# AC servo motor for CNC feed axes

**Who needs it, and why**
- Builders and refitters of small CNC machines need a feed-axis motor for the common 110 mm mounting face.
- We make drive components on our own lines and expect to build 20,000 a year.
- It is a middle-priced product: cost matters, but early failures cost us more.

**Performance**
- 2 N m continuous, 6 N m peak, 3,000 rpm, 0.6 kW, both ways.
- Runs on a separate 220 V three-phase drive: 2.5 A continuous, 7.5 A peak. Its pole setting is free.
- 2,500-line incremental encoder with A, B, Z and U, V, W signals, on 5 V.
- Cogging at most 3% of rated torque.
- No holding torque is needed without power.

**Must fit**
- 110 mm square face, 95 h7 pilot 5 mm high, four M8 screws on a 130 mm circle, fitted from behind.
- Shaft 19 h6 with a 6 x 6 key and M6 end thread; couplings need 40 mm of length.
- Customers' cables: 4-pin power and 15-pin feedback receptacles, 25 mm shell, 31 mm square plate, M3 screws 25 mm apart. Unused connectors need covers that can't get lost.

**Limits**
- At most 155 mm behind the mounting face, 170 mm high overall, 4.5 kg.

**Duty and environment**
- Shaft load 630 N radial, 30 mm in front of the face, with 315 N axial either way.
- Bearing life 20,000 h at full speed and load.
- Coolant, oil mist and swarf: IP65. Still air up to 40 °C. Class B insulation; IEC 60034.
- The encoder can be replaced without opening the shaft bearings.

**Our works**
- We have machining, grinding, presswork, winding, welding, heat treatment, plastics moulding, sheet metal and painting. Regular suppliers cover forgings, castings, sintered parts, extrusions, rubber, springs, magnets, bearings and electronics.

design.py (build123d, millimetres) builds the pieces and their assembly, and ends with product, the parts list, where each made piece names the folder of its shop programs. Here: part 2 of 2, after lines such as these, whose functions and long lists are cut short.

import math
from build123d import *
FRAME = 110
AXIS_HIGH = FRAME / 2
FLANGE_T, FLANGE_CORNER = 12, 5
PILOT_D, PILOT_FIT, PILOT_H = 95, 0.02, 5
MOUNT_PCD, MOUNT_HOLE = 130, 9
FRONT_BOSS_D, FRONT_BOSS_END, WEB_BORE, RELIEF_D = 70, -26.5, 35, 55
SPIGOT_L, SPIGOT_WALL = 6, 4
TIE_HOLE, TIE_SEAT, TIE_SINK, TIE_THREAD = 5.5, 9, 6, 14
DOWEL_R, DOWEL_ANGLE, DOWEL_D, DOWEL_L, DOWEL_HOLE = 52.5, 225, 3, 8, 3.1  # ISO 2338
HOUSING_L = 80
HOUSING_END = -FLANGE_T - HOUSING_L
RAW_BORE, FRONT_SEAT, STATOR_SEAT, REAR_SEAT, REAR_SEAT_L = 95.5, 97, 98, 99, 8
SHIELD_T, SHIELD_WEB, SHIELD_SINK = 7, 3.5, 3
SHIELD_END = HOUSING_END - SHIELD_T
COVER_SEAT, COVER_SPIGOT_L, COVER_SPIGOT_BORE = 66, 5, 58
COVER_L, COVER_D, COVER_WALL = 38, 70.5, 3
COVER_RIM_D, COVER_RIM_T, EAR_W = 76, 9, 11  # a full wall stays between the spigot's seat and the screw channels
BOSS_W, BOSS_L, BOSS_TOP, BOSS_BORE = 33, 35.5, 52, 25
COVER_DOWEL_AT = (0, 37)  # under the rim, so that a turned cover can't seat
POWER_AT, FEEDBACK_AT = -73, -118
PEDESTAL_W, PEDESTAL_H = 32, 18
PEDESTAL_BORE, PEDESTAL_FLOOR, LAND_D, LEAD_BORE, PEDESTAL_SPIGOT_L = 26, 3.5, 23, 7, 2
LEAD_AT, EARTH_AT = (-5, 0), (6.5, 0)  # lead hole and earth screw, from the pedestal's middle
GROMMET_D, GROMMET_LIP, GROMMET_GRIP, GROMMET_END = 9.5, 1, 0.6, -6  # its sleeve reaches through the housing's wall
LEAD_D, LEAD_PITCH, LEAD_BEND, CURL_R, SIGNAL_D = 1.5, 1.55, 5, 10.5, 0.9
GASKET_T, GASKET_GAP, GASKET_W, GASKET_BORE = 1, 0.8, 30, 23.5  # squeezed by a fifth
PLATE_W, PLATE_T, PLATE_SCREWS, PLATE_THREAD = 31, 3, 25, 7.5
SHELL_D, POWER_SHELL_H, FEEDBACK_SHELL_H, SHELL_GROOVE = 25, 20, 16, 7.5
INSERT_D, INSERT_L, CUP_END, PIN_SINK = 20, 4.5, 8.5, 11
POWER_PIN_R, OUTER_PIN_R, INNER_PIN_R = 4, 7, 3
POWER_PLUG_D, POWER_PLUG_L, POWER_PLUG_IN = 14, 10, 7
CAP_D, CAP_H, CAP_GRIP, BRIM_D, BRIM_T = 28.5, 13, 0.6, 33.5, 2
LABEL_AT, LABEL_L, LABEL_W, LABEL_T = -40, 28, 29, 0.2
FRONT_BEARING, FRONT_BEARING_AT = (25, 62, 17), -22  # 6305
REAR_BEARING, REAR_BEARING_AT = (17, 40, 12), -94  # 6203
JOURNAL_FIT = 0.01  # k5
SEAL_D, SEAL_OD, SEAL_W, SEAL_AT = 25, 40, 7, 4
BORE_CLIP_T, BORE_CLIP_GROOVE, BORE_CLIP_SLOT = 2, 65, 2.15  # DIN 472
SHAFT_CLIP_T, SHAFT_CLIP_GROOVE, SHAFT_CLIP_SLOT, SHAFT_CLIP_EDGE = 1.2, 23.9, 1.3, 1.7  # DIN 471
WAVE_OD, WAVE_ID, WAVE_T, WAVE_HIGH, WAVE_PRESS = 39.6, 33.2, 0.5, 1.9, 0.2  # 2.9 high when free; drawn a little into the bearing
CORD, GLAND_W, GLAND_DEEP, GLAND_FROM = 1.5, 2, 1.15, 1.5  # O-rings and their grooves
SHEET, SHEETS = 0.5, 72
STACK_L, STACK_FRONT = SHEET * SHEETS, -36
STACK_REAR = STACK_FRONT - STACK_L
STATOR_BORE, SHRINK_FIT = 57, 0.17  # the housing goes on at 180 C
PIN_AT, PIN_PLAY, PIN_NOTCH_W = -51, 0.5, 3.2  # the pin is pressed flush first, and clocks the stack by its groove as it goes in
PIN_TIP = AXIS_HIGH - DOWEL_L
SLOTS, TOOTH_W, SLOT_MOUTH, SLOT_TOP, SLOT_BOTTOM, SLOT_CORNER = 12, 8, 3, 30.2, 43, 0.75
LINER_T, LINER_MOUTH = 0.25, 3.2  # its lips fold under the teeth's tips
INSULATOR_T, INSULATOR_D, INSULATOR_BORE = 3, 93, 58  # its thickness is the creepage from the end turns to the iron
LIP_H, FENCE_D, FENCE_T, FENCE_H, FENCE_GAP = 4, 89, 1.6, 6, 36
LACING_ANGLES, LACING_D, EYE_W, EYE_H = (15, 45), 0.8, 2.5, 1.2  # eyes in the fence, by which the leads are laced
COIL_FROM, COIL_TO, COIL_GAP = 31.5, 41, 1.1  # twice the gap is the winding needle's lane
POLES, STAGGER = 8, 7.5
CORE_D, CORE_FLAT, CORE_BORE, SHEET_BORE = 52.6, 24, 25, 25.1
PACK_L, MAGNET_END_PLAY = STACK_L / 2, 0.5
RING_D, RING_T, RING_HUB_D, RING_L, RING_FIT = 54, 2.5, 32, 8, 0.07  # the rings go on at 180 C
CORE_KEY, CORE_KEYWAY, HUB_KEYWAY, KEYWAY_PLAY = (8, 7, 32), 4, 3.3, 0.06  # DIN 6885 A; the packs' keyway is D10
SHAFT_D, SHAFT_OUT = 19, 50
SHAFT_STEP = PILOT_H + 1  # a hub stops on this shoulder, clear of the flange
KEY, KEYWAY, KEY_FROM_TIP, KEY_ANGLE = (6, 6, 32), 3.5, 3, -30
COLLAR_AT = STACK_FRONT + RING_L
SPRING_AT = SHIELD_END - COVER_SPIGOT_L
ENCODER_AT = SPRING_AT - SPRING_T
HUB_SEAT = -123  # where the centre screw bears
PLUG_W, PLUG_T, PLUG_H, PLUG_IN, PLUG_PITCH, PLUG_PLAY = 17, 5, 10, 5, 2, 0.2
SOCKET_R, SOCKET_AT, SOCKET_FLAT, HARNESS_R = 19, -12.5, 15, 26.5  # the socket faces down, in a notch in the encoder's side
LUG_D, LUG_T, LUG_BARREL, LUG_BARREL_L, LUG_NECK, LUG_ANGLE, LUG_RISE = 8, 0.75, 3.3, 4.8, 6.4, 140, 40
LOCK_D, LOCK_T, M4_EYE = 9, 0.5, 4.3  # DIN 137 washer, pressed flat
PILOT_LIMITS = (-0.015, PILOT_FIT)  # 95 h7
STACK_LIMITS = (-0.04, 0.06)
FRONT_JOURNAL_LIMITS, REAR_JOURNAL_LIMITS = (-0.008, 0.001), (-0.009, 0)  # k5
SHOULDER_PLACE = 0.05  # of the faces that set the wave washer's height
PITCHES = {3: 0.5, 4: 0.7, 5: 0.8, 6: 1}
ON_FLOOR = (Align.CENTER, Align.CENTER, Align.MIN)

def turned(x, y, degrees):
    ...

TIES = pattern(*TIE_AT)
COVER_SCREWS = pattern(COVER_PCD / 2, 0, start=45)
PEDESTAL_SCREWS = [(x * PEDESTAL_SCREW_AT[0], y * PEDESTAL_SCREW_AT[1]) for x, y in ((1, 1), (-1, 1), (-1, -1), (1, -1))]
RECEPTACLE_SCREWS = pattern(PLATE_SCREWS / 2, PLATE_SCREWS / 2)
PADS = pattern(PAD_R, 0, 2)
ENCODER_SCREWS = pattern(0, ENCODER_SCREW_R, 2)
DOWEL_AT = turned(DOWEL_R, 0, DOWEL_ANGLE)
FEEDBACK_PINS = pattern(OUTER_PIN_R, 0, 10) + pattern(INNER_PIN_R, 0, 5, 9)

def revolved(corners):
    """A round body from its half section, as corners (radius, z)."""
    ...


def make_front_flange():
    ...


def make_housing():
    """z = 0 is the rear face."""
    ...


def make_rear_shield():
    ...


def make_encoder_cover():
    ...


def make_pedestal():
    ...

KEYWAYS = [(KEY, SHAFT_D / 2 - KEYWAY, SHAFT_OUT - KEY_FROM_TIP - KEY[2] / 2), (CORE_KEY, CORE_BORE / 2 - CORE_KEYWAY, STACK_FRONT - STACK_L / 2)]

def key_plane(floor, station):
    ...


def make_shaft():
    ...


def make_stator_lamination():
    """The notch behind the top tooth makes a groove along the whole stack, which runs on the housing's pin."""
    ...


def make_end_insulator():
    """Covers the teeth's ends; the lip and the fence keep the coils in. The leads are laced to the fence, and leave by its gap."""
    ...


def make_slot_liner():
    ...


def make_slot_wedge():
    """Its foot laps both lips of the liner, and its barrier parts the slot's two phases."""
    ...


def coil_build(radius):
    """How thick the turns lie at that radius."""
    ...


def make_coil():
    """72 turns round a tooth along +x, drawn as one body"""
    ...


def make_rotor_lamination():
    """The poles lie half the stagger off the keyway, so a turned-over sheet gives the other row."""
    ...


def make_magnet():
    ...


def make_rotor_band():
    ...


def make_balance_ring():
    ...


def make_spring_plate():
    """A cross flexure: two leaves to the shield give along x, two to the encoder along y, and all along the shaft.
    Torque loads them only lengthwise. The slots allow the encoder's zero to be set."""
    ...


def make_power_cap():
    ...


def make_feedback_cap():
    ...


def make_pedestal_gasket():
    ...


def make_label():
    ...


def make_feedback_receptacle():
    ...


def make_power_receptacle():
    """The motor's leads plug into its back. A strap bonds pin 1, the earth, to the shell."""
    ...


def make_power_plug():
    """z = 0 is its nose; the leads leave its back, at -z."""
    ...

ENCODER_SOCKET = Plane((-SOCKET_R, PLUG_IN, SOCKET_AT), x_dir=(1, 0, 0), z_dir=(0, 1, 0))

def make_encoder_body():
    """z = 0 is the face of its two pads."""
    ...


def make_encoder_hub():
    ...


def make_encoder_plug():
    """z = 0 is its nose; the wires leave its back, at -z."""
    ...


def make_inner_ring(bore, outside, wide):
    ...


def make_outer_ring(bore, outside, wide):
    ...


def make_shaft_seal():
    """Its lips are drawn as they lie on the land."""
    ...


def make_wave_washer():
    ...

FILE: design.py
def make_bore_circlip(lug=7.3, wide=5.5, hole=2.5, gap=8.5):
    outer = BORE_CLIP_GROOVE / 2
    reach, across = outer - lug + hole, gap / 2 + hole
    turn = math.asin(across / reach)
    with BuildPart() as ring:
        with BuildSketch() as flat:
            Circle(outer + wide)
            with Locations((0, -0.2 * wide)):
                Circle(outer - 0.8 * wide, mode=Mode.SUBTRACT)
            with Locations(Location((0, 0, 0), (0, 0, math.degrees(turn)))):
                with Locations((-gap / 4, -outer)):
                    Rectangle(2 * hole + gap / 2, 2 * lug)
            mirror(about=Plane.YZ)
            Circle(outer, mode=Mode.INTERSECT)
            Rectangle(gap, 2 * outer, align=(Align.CENTER, Align.MAX), mode=Mode.SUBTRACT)
            fillet(flat.vertices(), 0.2 * wide)
            with Locations(*[(side * across, -reach * math.cos(turn)) for side in (-1, 1)]):
                Circle(hole / 2, mode=Mode.SUBTRACT)
        extrude(amount=BORE_CLIP_T)
    return ring.part


def make_shaft_circlip(lug=4.4, wide=3, hole=2, gap=3.8):
    inner, across = SHAFT_CLIP_GROOVE / 2, (gap + lug) / 2
    down = math.sqrt((inner + lug - hole) ** 2 - across**2)
    with BuildPart() as ring:
        with BuildSketch() as flat:
            with Locations((0, 0.2 * wide)):
                Circle(inner + 0.8 * wide)
            with Locations((-across, -0.6 * inner), (across, -0.6 * inner)):
                Rectangle(lug, inner + lug, align=(Align.CENTER, Align.MAX))
            Circle(inner + lug, mode=Mode.INTERSECT)
            Circle(inner, mode=Mode.SUBTRACT)
            Rectangle(gap, inner + 2 * lug, align=(Align.CENTER, Align.MAX), mode=Mode.SUBTRACT)
            fillet(flat.vertices(), 0.15 * wide)
            with Locations((-across, -down), (across, -down)):
                Circle(hole / 2, mode=Mode.SUBTRACT)
        extrude(amount=SHAFT_CLIP_T)
    return ring.part


def make_key(wide, high, long):
    with BuildPart() as key:
        with BuildSketch():
            SlotOverall(long, wide)
        extrude(amount=high)
        chamfer(key.edges().group_by(Axis.Z)[0] + key.edges().group_by(Axis.Z)[-1], 0.3)
    return key.part


def make_o_ring(seat):
    with BuildPart() as ring:
        Torus((seat - CORD) / 2, CORD / 2)
    return ring.part


def make_grommet():
    """z = 0 is the pedestal's land. The hole squeezes it, so that its slot grips the three leads."""
    neck, rim, top, end = (LEAD_BORE + GROMMET_GRIP) / 2, GROMMET_D / 2, PEDESTAL_FLOOR, -PEDESTAL_SPIGOT_L
    with BuildPart() as grommet:
        add(revolved([(0, top + GROMMET_LIP), (rim, top + GROMMET_LIP, 0.4), (rim, top), (neck, top), (neck, end), (rim, end), (rim, end - GROMMET_LIP, 0.4),
                      (neck, end - GROMMET_LIP), (neck, GROMMET_END, 0.4), (0, GROMMET_END)]))
        with BuildSketch():
            SlotCenterToCenter(2 * LEAD_PITCH, LEAD_PITCH)
        extrude(amount=-GROMMET_END, both=True, mode=Mode.SUBTRACT)
    return grommet.part


def make_lead_lacing():
    """A turn of cord through an eye, round the fence and the leads inside it; z = 0 is the insulator's back."""
    wide, high = LEAD_PITCH + 0.2 + FENCE_T + 2 * LACING_D, FENCE_H - EYE_H + 2 * LACING_D
    with BuildPart() as lacing:
        with BuildSketch(Plane.XZ):
            with Locations((FENCE_D / 2 + FENCE_T + LACING_D - wide / 2, INSULATOR_T + (EYE_H + FENCE_H) / 2)):
                RectangleRounded(wide, high, LACING_D)
                Rectangle(wide - 2 * LACING_D, high - 2 * LACING_D, mode=Mode.SUBTRACT)
        extrude(amount=LACING_D / 2, both=True)
    return lacing.part


def make_dowel():
    with BuildPart() as dowel:
        Cylinder(DOWEL_D / 2, DOWEL_L, align=ON_FLOOR)
        chamfer(dowel.edges().filter_by(GeomType.CIRCLE), 0.3)
    return dowel.part


def make_cap_screw(d, long):
    head, key = {3: (5.5, 2.5), 4: (7, 3), 5: (8.5, 4)}[d]
    with BuildPart() as screw:
        add(revolved([(0, -long), (0.38 * d, -long), (d / 2, 0.12 * d - long), (d / 2, 0), (head / 2, 0), (head / 2, 0.9 * d), (0.45 * head, d), (0, d)]))
        with BuildSketch(Plane.XY.offset(d)):
            RegularPolygon(key / 2, 6, major_radius=False)
        extrude(amount=-0.55 * d, mode=Mode.SUBTRACT)
    return screw.part


def make_pan_screw(d, long):
    head, high = {3: (5.6, 2.4), 4: (8, 3.1)}[d]
    with BuildPart() as screw:
        add(revolved([(0, -long), (0.38 * d, -long), (d / 2, 0.12 * d - long), (d / 2, 0), (head / 2, 0), (head / 2, high, 0.55 * high), (0, high)]))
        with BuildSketch(Plane.XY.offset(high)):
            for angle in (0, 90):
                Rectangle(head / 2, 0.2 * d, rotation=angle)
        extrude(amount=-0.6 * high, mode=Mode.SUBTRACT)
    return screw.part


def make_lock_washer():
    with BuildPart() as washer:
        Cylinder(LOCK_D / 2, LOCK_T, align=ON_FLOOR)
        Hole(M4_EYE / 2)
    return washer.part


LUG_BEND = Pos(LUG_NECK, 0, LUG_T) * Rot(0, -LUG_RISE, 0) * Pos(0, 0, LUG_BARREL / 2 - LUG_T)


def make_earth_lug():
    """Its barrel is bent up at the neck."""
    with BuildPart() as lug:
        with BuildSketch():
            Circle(LUG_D / 2)
            Rectangle(LUG_NECK + 0.6, 0.85 * LUG_BARREL, align=(Align.MIN, Align.CENTER))
            Circle(M4_EYE / 2, mode=Mode.SUBTRACT)
        extrude(amount=LUG_T)
        with BuildSketch(Plane(LUG_BEND * Rot(0, 90, 0))):
            Circle(LUG_BARREL / 2)
            Circle(LUG_BARREL / 2 - LUG_T, mode=Mode.SUBTRACT)
        extrude(amount=LUG_BARREL_L)
    return lug.part


def station(s, x=0, y=0, turn=0, back=False):
    """A place on the motor: z along the shaft (or against it), y up."""
    return Location(Plane((s, 0, AXIS_HIGH), x_dir=(0, 1, 0), z_dir=(1, 0, 0))) * Pos(x, y) * Rot(0, 0, turn) * Rot(0, 180 * back, 0)


def spot(s, x, y):
    return [s, x, AXIS_HIGH + y]


def numbered(name, count, first=1):
    return [f"{name}-{k}" for k in range(first, first + count)]


if __name__ == "__main__":
    stator_sheet, rotor_sheet, magnet, coil = make_stator_lamination(), make_rotor_lamination(), make_magnet(), make_coil()
    liner, wedge, insulator, balance_ring = make_slot_liner(), make_slot_wedge(), make_end_insulator(), make_balance_ring()
    dowel, lacing = make_dowel(), make_lead_lacing()
    m5, m4, m3, short_m3, pan = make_cap_screw(5, 16), make_cap_screw(4, 16), make_cap_screw(3, 10), make_cap_screw(3, 8), make_pan_screw(3, 6)

    rotor = station(0, turn=KEY_ANGLE)
    middle, gland = STACK_FRONT - STACK_L / 2, GLAND_FROM + GLAND_W / 2
    rows = [rotor * Pos(0, 0, middle), rotor * Pos(0, 0, middle) * Rot(180, 0, 0)]
    slot_angles = [(k + 0.5) * 360 / SLOTS for k in range(SLOTS)]
    tooth_angles = [150 + k * 360 / SLOTS for k in range(SLOTS)]
    pedestal = Pos(POWER_AT, 0, FRAME)
    sockets = [pedestal * Pos(0, 0, PEDESTAL_H), Pos(FEEDBACK_AT, 0, AXIS_HIGH + BOSS_TOP)]
    earth = pedestal * Pos(*EARTH_AT, PEDESTAL_FLOOR) * Rot(0, 0, LUG_ANGLE)
    rear_face = station(STACK_REAR, back=True)

    assembly = Compound(children=[
        station(HOUSING_END) * make_housing(),  # Housing-1
        station(0) * make_front_flange(),  # Front flange-1
        station(HOUSING_END) * make_rear_shield(),  # Rear shield-1
        station(SHIELD_END) * make_encoder_cover(),  # Encoder cover-1
        pedestal * make_pedestal(),  # Pedestal-1
        pedestal * make_pedestal_gasket(),  # Pedestal gasket-1
        pedestal * Pos(*LEAD_AT) * make_grommet(),  # Grommet-1
        Pos(LABEL_AT, 0, FRAME) * make_label(),  # Label-1
        sockets[0] * make_power_cap(),  # Power cap-1
        sockets[1] * make_feedback_cap(),  # Feedback cap-1
        sockets[0] * Pos(0, 0, GASKET_GAP) * make_power_receptacle(),  # Power receptacle-1
        sockets[0] * Pos(0, 0, GASKET_GAP + POWER_PLUG_IN) * make_power_plug(),  # Power plug-1
        sockets[1] * Pos(0, 0, GASKET_GAP) * make_feedback_receptacle(),  # Feedback receptacle-1
        *[station(STACK_FRONT - (k + 1) * SHEET) * stator_sheet for k in range(SHEETS)],  # Stator lamination
        Pos(PIN_AT, 0, AXIS_HIGH + PIN_TIP) * dowel,  # Stator pin-1
        *[place * insulator for place in (station(STACK_FRONT), rear_face)],  # End insulator
        *[rear_face * Rot(0, 0, a) * lacing for a in LACING_ANGLES],  # Lead lacing
        *[station(STACK_REAR - INSULATOR_T, turn=a) * liner for a in slot_angles],  # Slot liner
        *[station(0, turn=a) * key_plane(SLOT_TOP + LINER_T, middle).location * wedge for a in slot_angles],  # Slot wedge
        *[station(middle, turn=a) * coil for a in tooth_angles],  # Coil
        rotor * make_shaft(),  # Shaft-1
        rotor * key_plane(*KEYWAYS[0][1:]).location * make_key(*KEY),  # Output key-1
        rotor * key_plane(*KEYWAYS[1][1:]).location * make_key(*CORE_KEY),  # Core key-1
        *[rows[1] * Pos(0, 0, PACK_L - (k + 1) * SHEET) * rotor_sheet for k in range(SHEETS // 2)],  # Rotor lamination
        *[rows[0] * Pos(0, 0, k * SHEET) * rotor_sheet for k in range(SHEETS // 2)],  # Rotor lamination
        *[row * Rot(0, 0, STAGGER / 2 + k * 360 / POLES) * Pos(CORE_FLAT, 0, MAGNET_END_PLAY / 2) * magnet for row in rows for k in range(POLES)],  # Magnet
        station(STACK_REAR) * make_rotor_band(),  # Rotor band-1
        *[place * balance_ring for place in (rear_face, station(STACK_FRONT))],  # Balance ring
        station(FRONT_BEARING_AT) * make_inner_ring(*FRONT_BEARING),  # Front bearing inner-1
        station(FRONT_BEARING_AT) * make_outer_ring(*FRONT_BEARING),  # Front bearing outer-1
        station(REAR_BEARING_AT) * make_inner_ring(*REAR_BEARING),  # Rear bearing inner-1
        station(REAR_BEARING_AT) * make_outer_ring(*REAR_BEARING),  # Rear bearing outer-1
        station(FRONT_BEARING_AT - BORE_CLIP_T) * make_bore_circlip(),  # Bore circlip-1
        station(FRONT_BEARING_AT + FRONT_BEARING[2]) * make_shaft_circlip(),  # Shaft circlip-1
        station(REAR_BEARING_AT - WAVE_HIGH) * make_wave_washer(),  # Wave washer-1
        station(SEAL_AT, back=True) * make_shaft_seal(),  # Shaft seal-1
        station(-FLANGE_T - gland) * make_o_ring(FRONT_SEAT),  # Front O-ring-1
        station(HOUSING_END + gland) * make_o_ring(REAR_SEAT),  # Rear O-ring-1
        station(SHIELD_END - gland) * make_o_ring(COVER_SEAT),  # Cover O-ring-1
        station(ENCODER_AT) * make_spring_plate(),  # Spring plate-1
        station(ENCODER_AT) * make_encoder_body(),  # Encoder body-1
        station(ENCODER_AT) * make_encoder_hub(),  # Encoder hub-1
        station(ENCODER_AT) * ENCODER_SOCKET.location * make_encoder_plug(),  # Encoder plug-1
        earth * make_earth_lug(),  # Earth lug-1
        earth * Pos(0, 0, LUG_T) * make_lock_washer(),  # Earth washer-1
        earth * Pos(0, 0, LUG_T + LOCK_T) * make_pan_screw(4, 10),  # Earth screw-1
        *[station(s - DOWEL_L / 2, *at) * dowel for s, at in ((-FLANGE_T, DOWEL_AT), (HOUSING_END, DOWEL_AT), (SHIELD_END, COVER_DOWEL_AT))],  # Dowel
        *[station(-TIE_SINK, *at) * m5 for at in TIES],  # Shield screw
        *[station(SHIELD_END + SHIELD_SINK, *at, back=True) * m5 for at in TIES],  # Shield screw
        *[station(SHIELD_END - COVER_RIM_T, *at, back=True) * m4 for at in COVER_SCREWS],  # Cover screw
        station(HUB_SEAT, back=True) * make_cap_screw(4, 12),  # Encoder centre screw-1
        *[station(SPRING_AT, *at) * pan for at in ENCODER_SCREWS],  # Spring plate screw
        *[station(ENCODER_AT, *at, back=True) * pan for at in PADS],  # Spring plate screw
        *[pedestal * Pos(*at, PEDESTAL_FLOOR) * short_m3 for at in PEDESTAL_SCREWS],  # Pedestal screw
        *[place * Pos(*at, GASKET_GAP + PLATE_T) * m3 for place in sockets for at in RECEPTACLE_SCREWS],  # Receptacle screw
    ])

    FRONT, REAR, UP, DOWN = [1, 0, 0], [-1, 0, 0], [0, 0, 1], [0, 0, -1]
    stator_sheets, rotor_sheets = numbered("Stator lamination", SHEETS), numbered("Rotor lamination", SHEETS)
    rear_pack, front_pack, lacings = rotor_sheets[:SHEETS // 2], rotor_sheets[SHEETS // 2:], numbered("Lead lacing", len(LACING_ANGLES))
    coils, liners, wedges, magnets = numbered("Coil", SLOTS), numbered("Slot liner", SLOTS), numbered("Slot wedge", SLOTS), numbered("Magnet", 2 * POLES)
    magnet_angles = [KEY_ANGLE + way * (STAGGER / 2 + k * 360 / POLES) for way in (1, -1) for k in range(POLES)]

    def outward(angle):
        return [0, *turned(1, 0, angle)]

    def put(names, way, travel):
        return {"put": [names] if isinstance(names, str) else names, "from": way, "travel": travel}

    def wire(d, finish, *points):
        return {"d": d, "finish": finish, "through": [["frame", at, way] for at, way in points]}

    def round_stator(s, radius, angle, way=1, climb=0):
        """A point on a circle about the axis, heading along it."""
        return spot(s, *turned(radius, 0, angle)), [climb, *turned(0, way, angle)]

    def jumper(start, end, radius):
        """From the finish of one coil to the start of another, laced behind the end winding."""
        face, laced = STACK_REAR - INSULATOR_T - coil_build(radius), STACK_REAR - INSULATOR_T - coil_build(COIL_TO) - 1.5
        between = [round_stator(laced, radius, a) for a in range(round(start) + 20, round(end) - 19, 25)]
        return wire(1.2, "yellow plastic", round_stator(face, radius, start + 3, climb=-0.6), *between, round_stator(face, radius, end - 3, climb=0.6))

    def in_pedestal(x, y, high, heading, climb=0):
        return [POWER_AT + x, y, FRAME + high], [*turned(1, 0, heading), climb]

    def stowed(angles, high, pin):
        """A lead's slack curls round the inside of the pedestal, and rises into its way of the plug."""
        back = PEDESTAL_H + GASKET_GAP + POWER_PLUG_IN - POWER_PLUG_L
        return [*[in_pedestal(*turned(CURL_R, 0, a), high, a + 90) for a in angles], in_pedestal(*turned(POWER_PIN_R, -LEAD_BEND, pin), back - LEAD_BEND, pin + 90),
                ([POWER_AT + turned(POWER_PIN_R, 0, pin)[0], turned(POWER_PIN_R, 0, pin)[1], FRAME + back], UP)]

    def lead(colour, phase, curl, pin):
        """From its coil along the fence, under the lacing, and straight up through the grommet, with no slack inside the motor."""
        s, x = STACK_REAR - INSULATOR_T - (EYE_H + FENCE_H) / 2 + (1 - phase) * LEAD_PITCH, LEAD_AT[0] + (1 - phase) * LEAD_PITCH
        coil_at, top = tooth_angles[phase], PEDESTAL_FLOOR + GROMMET_LIP
        laced = [round_stator(s, (FENCE_D - LEAD_PITCH) / 2 - 0.1, a, -1) for a in range(round(coil_at) - 15, 104, -15)]
        rise = [in_pedestal(x, -LEAD_BEND, GROMMET_END - LEAD_BEND, 90), *[([POWER_AT + x, 0, FRAME + high], UP) for high in (GROMMET_END, top)]]
        return wire(LEAD_D, colour, round_stator(s, COIL_TO, coil_at + 3, -1), *laced, *rise, in_pedestal(x, -LEAD_BEND, top + LEAD_BEND, 270), *stowed(curl, top + LEAD_BEND + (2 - phase) * LEAD_PITCH, pin))

    def signal(s, row, pin):
        """From the encoder's plug three quarters round its body, then up the boss to a solder cup: slack enough to hold the cover aside."""
        wrap = [round_stator(s, HARNESS_R + row * SIGNAL_D / 2, a) for a in range(245, 426, 45)]
        return wire(SIGNAL_D, "grey plastic", (spot(s, -SOCKET_R - row * PLUG_PITCH / 2, PLUG_IN - PLUG_H), DOWN), *wrap, (spot(FEEDBACK_AT + pin[0], pin[1], BOSS_TOP + GASKET_GAP - CUP_END), UP))

    barrel = Plane(earth * LUG_BEND * Pos(LUG_BARREL_L, 0, 0))
    leads = [lead("red plastic", 0, (305, 360, 415), 180), lead("white plastic", 1, (290, 345), 90), lead("blue plastic", 2, (260,), 0),
             wire(LEAD_D, "green plastic", (list(barrel.origin), list(barrel.x_dir)), *stowed((160,), PEDESTAL_H - LEAD_BEND, 270))]
    jumpers = [jumper(tooth_angles[phase] + 90 * k, tooth_angles[phase] + 90 * (k + 1), COIL_FROM + 1.5 + 2 * phase) for phase in range(3) for k in range(3)]
    star = [jumper(a, a + 30, COIL_TO - 1.5) for a in tooth_angles[-3:-1]]
    ways = [(ENCODER_AT + SOCKET_AT + (k - 3.5) * PLUG_PITCH, row) for k in range(8) for row in (-1, 1)][:-1]
    signals = [signal(*way, pin) for way, pin in zip(ways, sorted(FEEDBACK_PINS))]

    def made(folder, material, finish, **more):
        return {"folder": folder, "material": material, "finish": finish, **more}

    def fit(d, z, size):
        return {"at": [d / 2, 0, z], "size": size}

    def shoulder(d, z):
        """The face that lies just outside that diameter."""
        return {"at": [0, d / 2 + 1, z], "place": SHOULDER_PLACE}

    BLACK = "#23262d paint"
    ENCODER = "optical incremental encoder 48 mm, 2500 lines, ABZ and UVW for 8 poles, 5 V 0.15 A, taper bore 9 1:10"
    BEARING = "deep-groove ball bearing 6305-2RS, 25 x 62 x 17, C 20.6 kN"
    product = {
        "name": "110 mm AC servo motor",
        "yearly": 20000,
        "pieces": {
            "Housing": made("housing", "aluminium 6063-T6", BLACK),
            # The flange is painted black like the rest, and only its face, pilot and fits stay bright
            "Front flange": made("front_flange", "aluminium A380", "aluminium", inside=BLACK),
            "Rear shield": made("rear_shield", "aluminium A380", BLACK),
            "Encoder cover": made("encoder_cover", "aluminium A380", BLACK),
            "Pedestal": made("pedestal", "aluminium A380", BLACK),
            "Pedestal gasket": made("pedestal_gasket", "rubber NBR", "black rubber"),
            "Label": made("label", "PET", "#d5dde2 plastic"),
            "Power cap": made("power_cap", "rubber NBR", "black rubber"),
            "Feedback cap": made("feedback_cap", "rubber NBR", "black rubber"),
            "Stator lamination": made("stator_lamination", "electrical steel M400-50A", "steel"),
            "End insulator": made("end_insulator", "PBT-GF30 V0", "#e8e2cf plastic"),
            "Slot liner": made("slot_liner", "PET", "white plastic"),
            "Slot wedge": made("slot_wedge", "PBT-GF30 V0", "#e8e2cf plastic"),
            "Shaft": made("shaft", "alloy steel 42CrMo4", "bright steel"),
            "Rotor lamination": made("rotor_lamination", "electrical steel M400-50A", "steel"),
            "Balance ring": made("balance_ring", "aluminium 6061-T6", "aluminium"),
            "Spring plate": made("spring_plate", "stainless spring steel 301", "stainless steel"),
            "Coil": {"bought": "enamelled copper winding wire 0.63 mm, class B, 8.2 m for 72 turns, 2.5 A", "material": "copper", "finish": "copper", "grams": 23},
            "Magnet": {"bought": "NdFeB N38SH loaf magnet 17.5 x 18 x 3.5, nickel-plated", "material": "neodymium", "finish": "nickel", "grams": 6.5},
            "Rotor band": {"bought": "glass-fibre banding tape with epoxy, 0.3 mm", "material": "glass fibre", "finish": "#c9c08a plastic", "grams": 3.5},
            "Power receptacle": {"bought": "circular connector, square-flange receptacle, shell 25, 4 pins, 500 V 25 A, IP65, plug-in back, earth pin bonded to the shell", "material": "zinc", "finish": BLACK, "grams": 38},
            "Power plug": {"bought": "keyed crimp plug with latch, round 14, 4 ways, 500 V 16 A", "material": "PA6", "finish": "white plastic", "grams": 4},
            "Feedback receptacle": {"bought": "circular connector, square-flange receptacle, shell 25, 15 pins, 250 V 5 A, IP65", "material": "zinc", "finish": BLACK, "grams": 42},
            "Encoder body": {"bought": ENCODER, "material": "aluminium", "finish": "black plastic", "grams": 75,
                             "threads": [{"male": False, "d": 3, "pitch": PITCHES[3], "from": [*at, 0], "to": [*at, -7]} for at in ENCODER_SCREWS]},
            "Encoder hub": {"bought": ENCODER, "material": "brass", "finish": "brass", "grams": 25},
            "Encoder plug": {"bought": "keyed crimp plug with latch, 2 x 8 ways, pitch 2, 3 A", "material": "PA6", "finish": "white plastic", "grams": 1},
            "Grommet": {"bought": "slit sleeve grommet for a 7 mm hole, for three leads of 1.5, groove 5.5, nbr", "material": "rubber", "finish": "black rubber", "grams": 0.45},
            "Lead lacing": {"bought": "polyester lacing cord 0.8 mm, class B", "material": "polyester", "finish": "white plastic", "grams": 0.02},
            "Earth lug": {"bought": "crimp ring terminal M4, bare, angled, 0.5-1.5 mm2", "material": "copper, tinned", "finish": "tin", "grams": 0.56},
            "Front bearing inner": {"bought": BEARING, "material": "bearing steel", "finish": "bright steel", "grams": 72},
            "Front bearing outer": {"bought": BEARING, "material": "bearing steel", "finish": "bright steel", "grams": 160},
            "Rear bearing inner": {"bought": "BEARING 6203"},
            "Rear bearing outer": {"bought": "BEARING 6203"},
            "Output key": {"bought": "parallel key DIN6885 A 6 x 6 x 32, steel C45", "material": "steel C45", "finish": "bright steel", "grams": 8.68},
            "Core key": {"bought": "parallel key DIN6885 A 8 x 7 x 32, steel C45", "material": "steel C45", "finish": "bright steel", "grams": 13.31},
            "Bore circlip": {"bought": "bore circlip DIN 472 62 x 2, groove 65 x 2.15", "material": "spring steel", "finish": "blackened spring steel", "grams": 11.2, "flexible": True},
            "Shaft circlip": {"bought": "shaft circlip DIN 471 25 x 1.2, groove 23.9 x 1.3", "material": "spring steel", "finish": "blackened spring steel", "grams": 1.9, "flexible": True},
            "Wave washer": {"bought": "wave spring washer for bearing 6203, 39.6 x 33.2 x 0.5, free height 2.9, 70 N at 1.9", "material": "spring steel", "finish": "bright steel", "grams": 1.44, "flexible": True},
            "Shaft seal": {"bought": "rotary shaft seal 25 x 40 x 7, type AS, nbr", "material": "rubber", "finish": "black rubber", "grams": 13},
            "Front O-ring": {"bought": "ORING 94x1.5"},
            "Rear O-ring": {"bought": "ORING 96x1.5"},
            "Cover O-ring": {"bought": "ORING 63x1.5"},
            "Dowel": {"bought": "ISO2338 3x8"},
            "Stator pin": {"bought": "ISO2338 3x8"},
            # All screws but the earth screw go in with medium thread locker: M5 at 3.5 N m, M4 at 1.5, M3 at 0.8, and the receptacles' at 0.35 on their gaskets.
            "Shield screw": {"bought": "ISO4762 M5x16", "finish": "blackened steel"},
            "Cover screw": {"bought": "ISO4762 M4x16", "finish": "blackened steel"},
            "Encoder centre screw": {"bought": "ISO4762 M4x12"},
            "Pedestal screw": {"bought": "ISO4762 M3x8"},
            "Receptacle screw": {"bought": "ISO4762 M3x10", "finish": "blackened steel"},
            "Spring plate screw": {"bought": "ISO7045 M3x6"},
            "Earth washer": {"bought": "DIN137 M4"},
            "Earth screw": {"bought": "ISO7045 M4x10"},
        },
        "bodies": {
            "frame": ["Housing-1"],
            "rotor": ["Shaft-1", "Output key-1", "Core key-1", *rotor_sheets, *magnets, "Rotor band-1", "Balance ring-1", "Balance ring-2", "Front bearing inner-1",
                      "Rear bearing inner-1", "Shaft circlip-1", "Encoder hub-1", "Encoder centre screw-1"],
        },
        "joins": [
            *[[a, b, "weld"] for a, b in zip(stator_sheets, stator_sheets[1:])],  # four TIG seams along the stack
            *[[sheet, "Housing-1", "press"] for sheet in stator_sheets],  # shrink fit
            ["End insulator-1", stator_sheets[0], "glue"], ["End insulator-2", stator_sheets[-1], "glue"],  # impregnating varnish
            # The varnish bonds liners, coils and wedges to all that they touch, not to one piece each
            *[[name, "End insulator-1", "glue"] for name in liners + coils],
            *[[wedge, liner, "glue"] for wedge, liner in zip(wedges, liners)],
            *[[name, "End insulator-2", "tie"] for name in lacings],
            *[[a, b, "weld"] for pack in (rear_pack, front_pack) for a, b in zip(pack, pack[1:])],  # stacked on pins; four laser seams along each pack, between the magnets' seats
            *[[sheet, "Shaft-1", "glue"] for sheet in rotor_sheets],  # retaining compound
            # Each magnet is bonded to all sheets under it, and the band is wound and cured over all magnets
            *[[name, (front_pack if k < POLES else rear_pack)[SHEETS // 4], "glue"] for k, name in enumerate(magnets)],
            ["Rotor band-1", "Magnet-1", "tie"],
            *[[name, "Shaft-1", "press"] for name in ("Balance ring-1", "Balance ring-2", "Front bearing inner-1", "Rear bearing inner-1", "Output key-1", "Core key-1")],
            # Pin, seal and dowels are drawn at nominal size and are tight by their own oversize
            ["Stator pin-1", "Housing-1", "press"],  # with retaining compound for 200 C, which also seals its hole through the wall
            ["Shaft seal-1", "Front flange-1", "press"],
            ["Dowel-1", "Housing-1", "press"], ["Dowel-2", "Housing-1", "press"], ["Dowel-3", "Rear shield-1", "press"],
            ["Encoder plug-1", "Encoder body-1", "snap"], ["Power plug-1", "Power receptacle-1", "snap"],
            ["Grommet-1", "Pedestal-1", "press"],  # its neck is squeezed in the hole
            ["Label-1", "Housing-1", "glue"],
        ],
        "tolerances": {
            "Housing": {"features": [fit(REAR_SEAT, SPIGOT_L / 2, "H7"), fit(STATOR_SEAT, middle - HOUSING_END, "H7"), fit(FRONT_SEAT, HOUSING_L - SPIGOT_L / 2, "H7"), shoulder(FRONT_SEAT, HOUSING_L)]},
            "Stator lamination": {"features": [fit(STATOR_SEAT + SHRINK_FIT, SHEET / 2, STACK_LIMITS)]},
            "Front flange": {"features": [fit(PILOT_D - PILOT_FIT, PILOT_H / 2, PILOT_LIMITS), shoulder(RELIEF_D, FRONT_BEARING_AT + FRONT_BEARING[2])]},
            "Rear shield": {"features": [shoulder(WAVE_ID, REAR_BEARING_AT - HOUSING_END - WAVE_HIGH)]},
            "Shaft": {"features": [fit(SHAFT_D, SHAFT_STEP + 1, "h6"), fit(FRONT_BEARING[0] + JOURNAL_FIT, FRONT_BEARING_AT + 1, FRONT_JOURNAL_LIMITS),
                                   fit(REAR_BEARING[0] + JOURNAL_FIT, REAR_BEARING_AT + 1, REAR_JOURNAL_LIMITS), fit(CORE_BORE + RING_FIT, COLLAR_AT - 1, "h6"),
                                   shoulder(FRONT_BEARING[0], FRONT_BEARING_AT), shoulder(REAR_BEARING[0], REAR_BEARING_AT + REAR_BEARING[2])]},
            "Balance ring": {"features": [fit(CORE_BORE, RING_L / 2, "H7")]},
        },
        "joints": [{"name": "shaft", "type": "hinge", "on": "frame", "moves": "rotor", "at": spot(0, 0, 0), "axis": FRONT}],
        "drives": [{"joint": "shaft", "by": ["Coil-1", "Magnet-1"], "rated": 2, "peak": 6, "speed": 18000, "brake": False}],
        # The payload is the rated side load of 630 N on the shaft's end
        "tools": [{"on": "Shaft-1", "at": spot(KEYWAYS[0][2], 0, 0), "payload_kg": 64}],
        # Power: the separate servo drive gives three phases, 220 V, 2.5 A rated and 7.5 A peak, to the power receptacle: pin 1 earth, 2 U, 3 V, 4 W.
        #   From the power plug, ETFE leads of 0.5 mm2 reach coils 1, 2 and 3; jumpers put every third coil in series; two links between coils 10, 11 and 12 are the star point.
        #   Pin 1 is bonded to the receptacle's shell, and its lead ends on a screw of its own, through the pedestal's floor into the housing.
        #   That screw's seat, all joint faces and the pedestal's land are masked from the paint.
        # Feedback: the drive gives 5 V, 0.15 A to the feedback receptacle: pin 1 shield, 2 +5 V, 3 0 V, 4 to 9 A, B, Z and 10 to 15 U, V, W in pairs.
        #   Fifteen wires of 0.14 mm2 reach the encoder's plug.
        # There is no brake or fan; fuses, the overload trip and the stop button are the drive's and its cabinet's.
        "cables": leads + jumpers + star + signals,

        "order": [
            {"group": "stator", "steps": [
                {"put": stator_sheets[:1]},
                *[put(sheet, REAR, 5) for sheet in stator_sheets[1:]],
                put("End insulator-1", FRONT, 15),
                put("End insulator-2", REAR, 15),
                put(liners, REAR, 50),
                {"put": coils, "in_place": "wound"},
                put(wedges, REAR, 50),
                {"put": lacings, "in_place": "tied"},
            ]},
            *[{"group": name, "steps": [{"put": pack[:1]}, *[put(sheet, FRONT, 5) for sheet in pack[1:]]]} for name, pack in (("front pack", front_pack), ("rear pack", rear_pack))],
            {"group": "rotor", "steps": [
                {"put": ["Shaft-1"]},
                put("Balance ring-2", REAR, 95),
                put("Core key-1", outward(KEY_ANGLE), 25),
                put("@front pack", REAR, 90),
                put("@rear pack", REAR, 70),
                put("Balance ring-1", REAR, 50),
                *[put(name, outward(angle), 10) for name, angle in zip(magnets, magnet_angles)],
                {"put": ["Rotor band-1"], "in_place": "wound"},
                put(["Rear bearing inner-1", "Rear bearing outer-1"], REAR, 45),
            ]},
            {"group": "drive end", "steps": [
                {"put": ["Front flange-1"]},
                put(["Front bearing inner-1", "Front bearing outer-1"], REAR, 30),
                put("Bore circlip-1", REAR, 15),
                put("Front O-ring-1", REAR, 20),
                put("@rotor", REAR, 85),
                put("Shaft circlip-1", FRONT, 60),
                put("Shaft seal-1", FRONT, 60),
            ]},
            {"group": "rear end", "steps": [
                {"put": ["Rear shield-1"]},
                put("Dowel-3", REAR, 15),
                put("Wave washer-1", FRONT, 20),
                put("Rear O-ring-1", FRONT, 15),
                put("Cover O-ring-1", REAR, 10),
            ]},
            {"group": "encoder", "steps": [
                {"put": ["Encoder body-1", "Encoder hub-1"]},
                put("Spring plate-1", FRONT, 10),
                put(numbered("Spring plate screw", 2), FRONT, 15),
            ]},
            # Each cap's gasket is slipped on before its receptacle is wired, and the cap hangs aside until the screws are in
            {"group": "cover", "steps": [
                {"put": ["Encoder cover-1"]},
                put("Feedback receptacle-1", UP, 20),  # ready wired to the encoder's plug, which drops through the boss
                {"put": ["Feedback cap-1"], "in_place": "opened"},
                put(numbered("Receptacle screw", 4, 5), UP, 35),
            ]},
            {"group": "power connector", "steps": [
                {"put": ["Power receptacle-1"]},
                put("Power plug-1", DOWN, 15),  # just above the pedestal, on the leads' slack
            ]},
            {"put": ["Housing-1"]},
            put("Stator pin-1", UP, 15),
            put("@stator", REAR, 75),
            # The leads are led out and gripped while both ends of the housing are open; their crimped contacts then click into the plug.
            put("Pedestal gasket-1", UP, 10),
            put("Pedestal-1", UP, 15),
            put(numbered("Pedestal screw", 4), UP, 30),
            put("Grommet-1", UP, 25),
            put("Earth lug-1", UP, 20),
            put("Earth washer-1", UP, 20),
            put("Earth screw-1", UP, 30),
            put("@power connector", UP, 20),
            {"put": ["Power cap-1"], "in_place": "opened"},
            put(numbered("Receptacle screw", 4), UP, 35),
            put("Dowel-1", FRONT, 15),
            put("Dowel-2", REAR, 15),
            put("@drive end", FRONT, 115),
            put(numbered("Shield screw", 4), FRONT, 30),
            put("@rear end", REAR, 45),
            put(numbered("Shield screw", 4, 5), REAR, 30),
            put("@encoder", REAR, 25),
            put("Encoder centre screw-1", REAR, 25),
            put(numbered("Spring plate screw", 2, 3), REAR, 35),
            put("Encoder plug-1", DOWN, 30),  # in the open, with the cover held behind the encoder
            put("@cover", REAR, 40),
            put(numbered("Cover screw", 4), REAR, 45),
            put("Output key-1", outward(KEY_ANGLE), 15),
            put("Label-1", UP, 10),
        ],
        "show": [
            {"move": {"shaft": 90}, "seconds": 0.8},
            {"move": {"shaft": 180}, "seconds": 0.8},
            {"move": {"shaft": 1440}, "seconds": 2.4, "steady": True},
            {"move": {"shaft": 0}, "seconds": 2},
        ],
        "stands": False,
        "mounted": ["Front flange-1"],
        "part_of": "CNC machine axis",
        "carries": [{"on": ["Shaft-1"], "newtons": 630}],
        "spec": {
            "size": [SHAFT_OUT - SHIELD_END + COVER_L, FRAME, FRAME + PEDESTAL_H + GASKET_GAP + POWER_SHELL_H + BRIM_T],
            "grams": 3900,
            "mates": [["Front flange-1", f"PCD {MOUNT_PCD}"]],
            "volts": 220, "watts": 600, "ip": 65,
            "loads": [{"on": "Shaft-1", "newtons": 630, "way": [0, 0, -1], "at": spot(KEYWAYS[0][2], 0, 0)},
                      {"on": "Shaft-1", "newtons": 315, "way": REAR, "at": spot(SHAFT_OUT, 0, 0)},
                      {"joint": "shaft", "newton_metres": 6}],
        },
    }
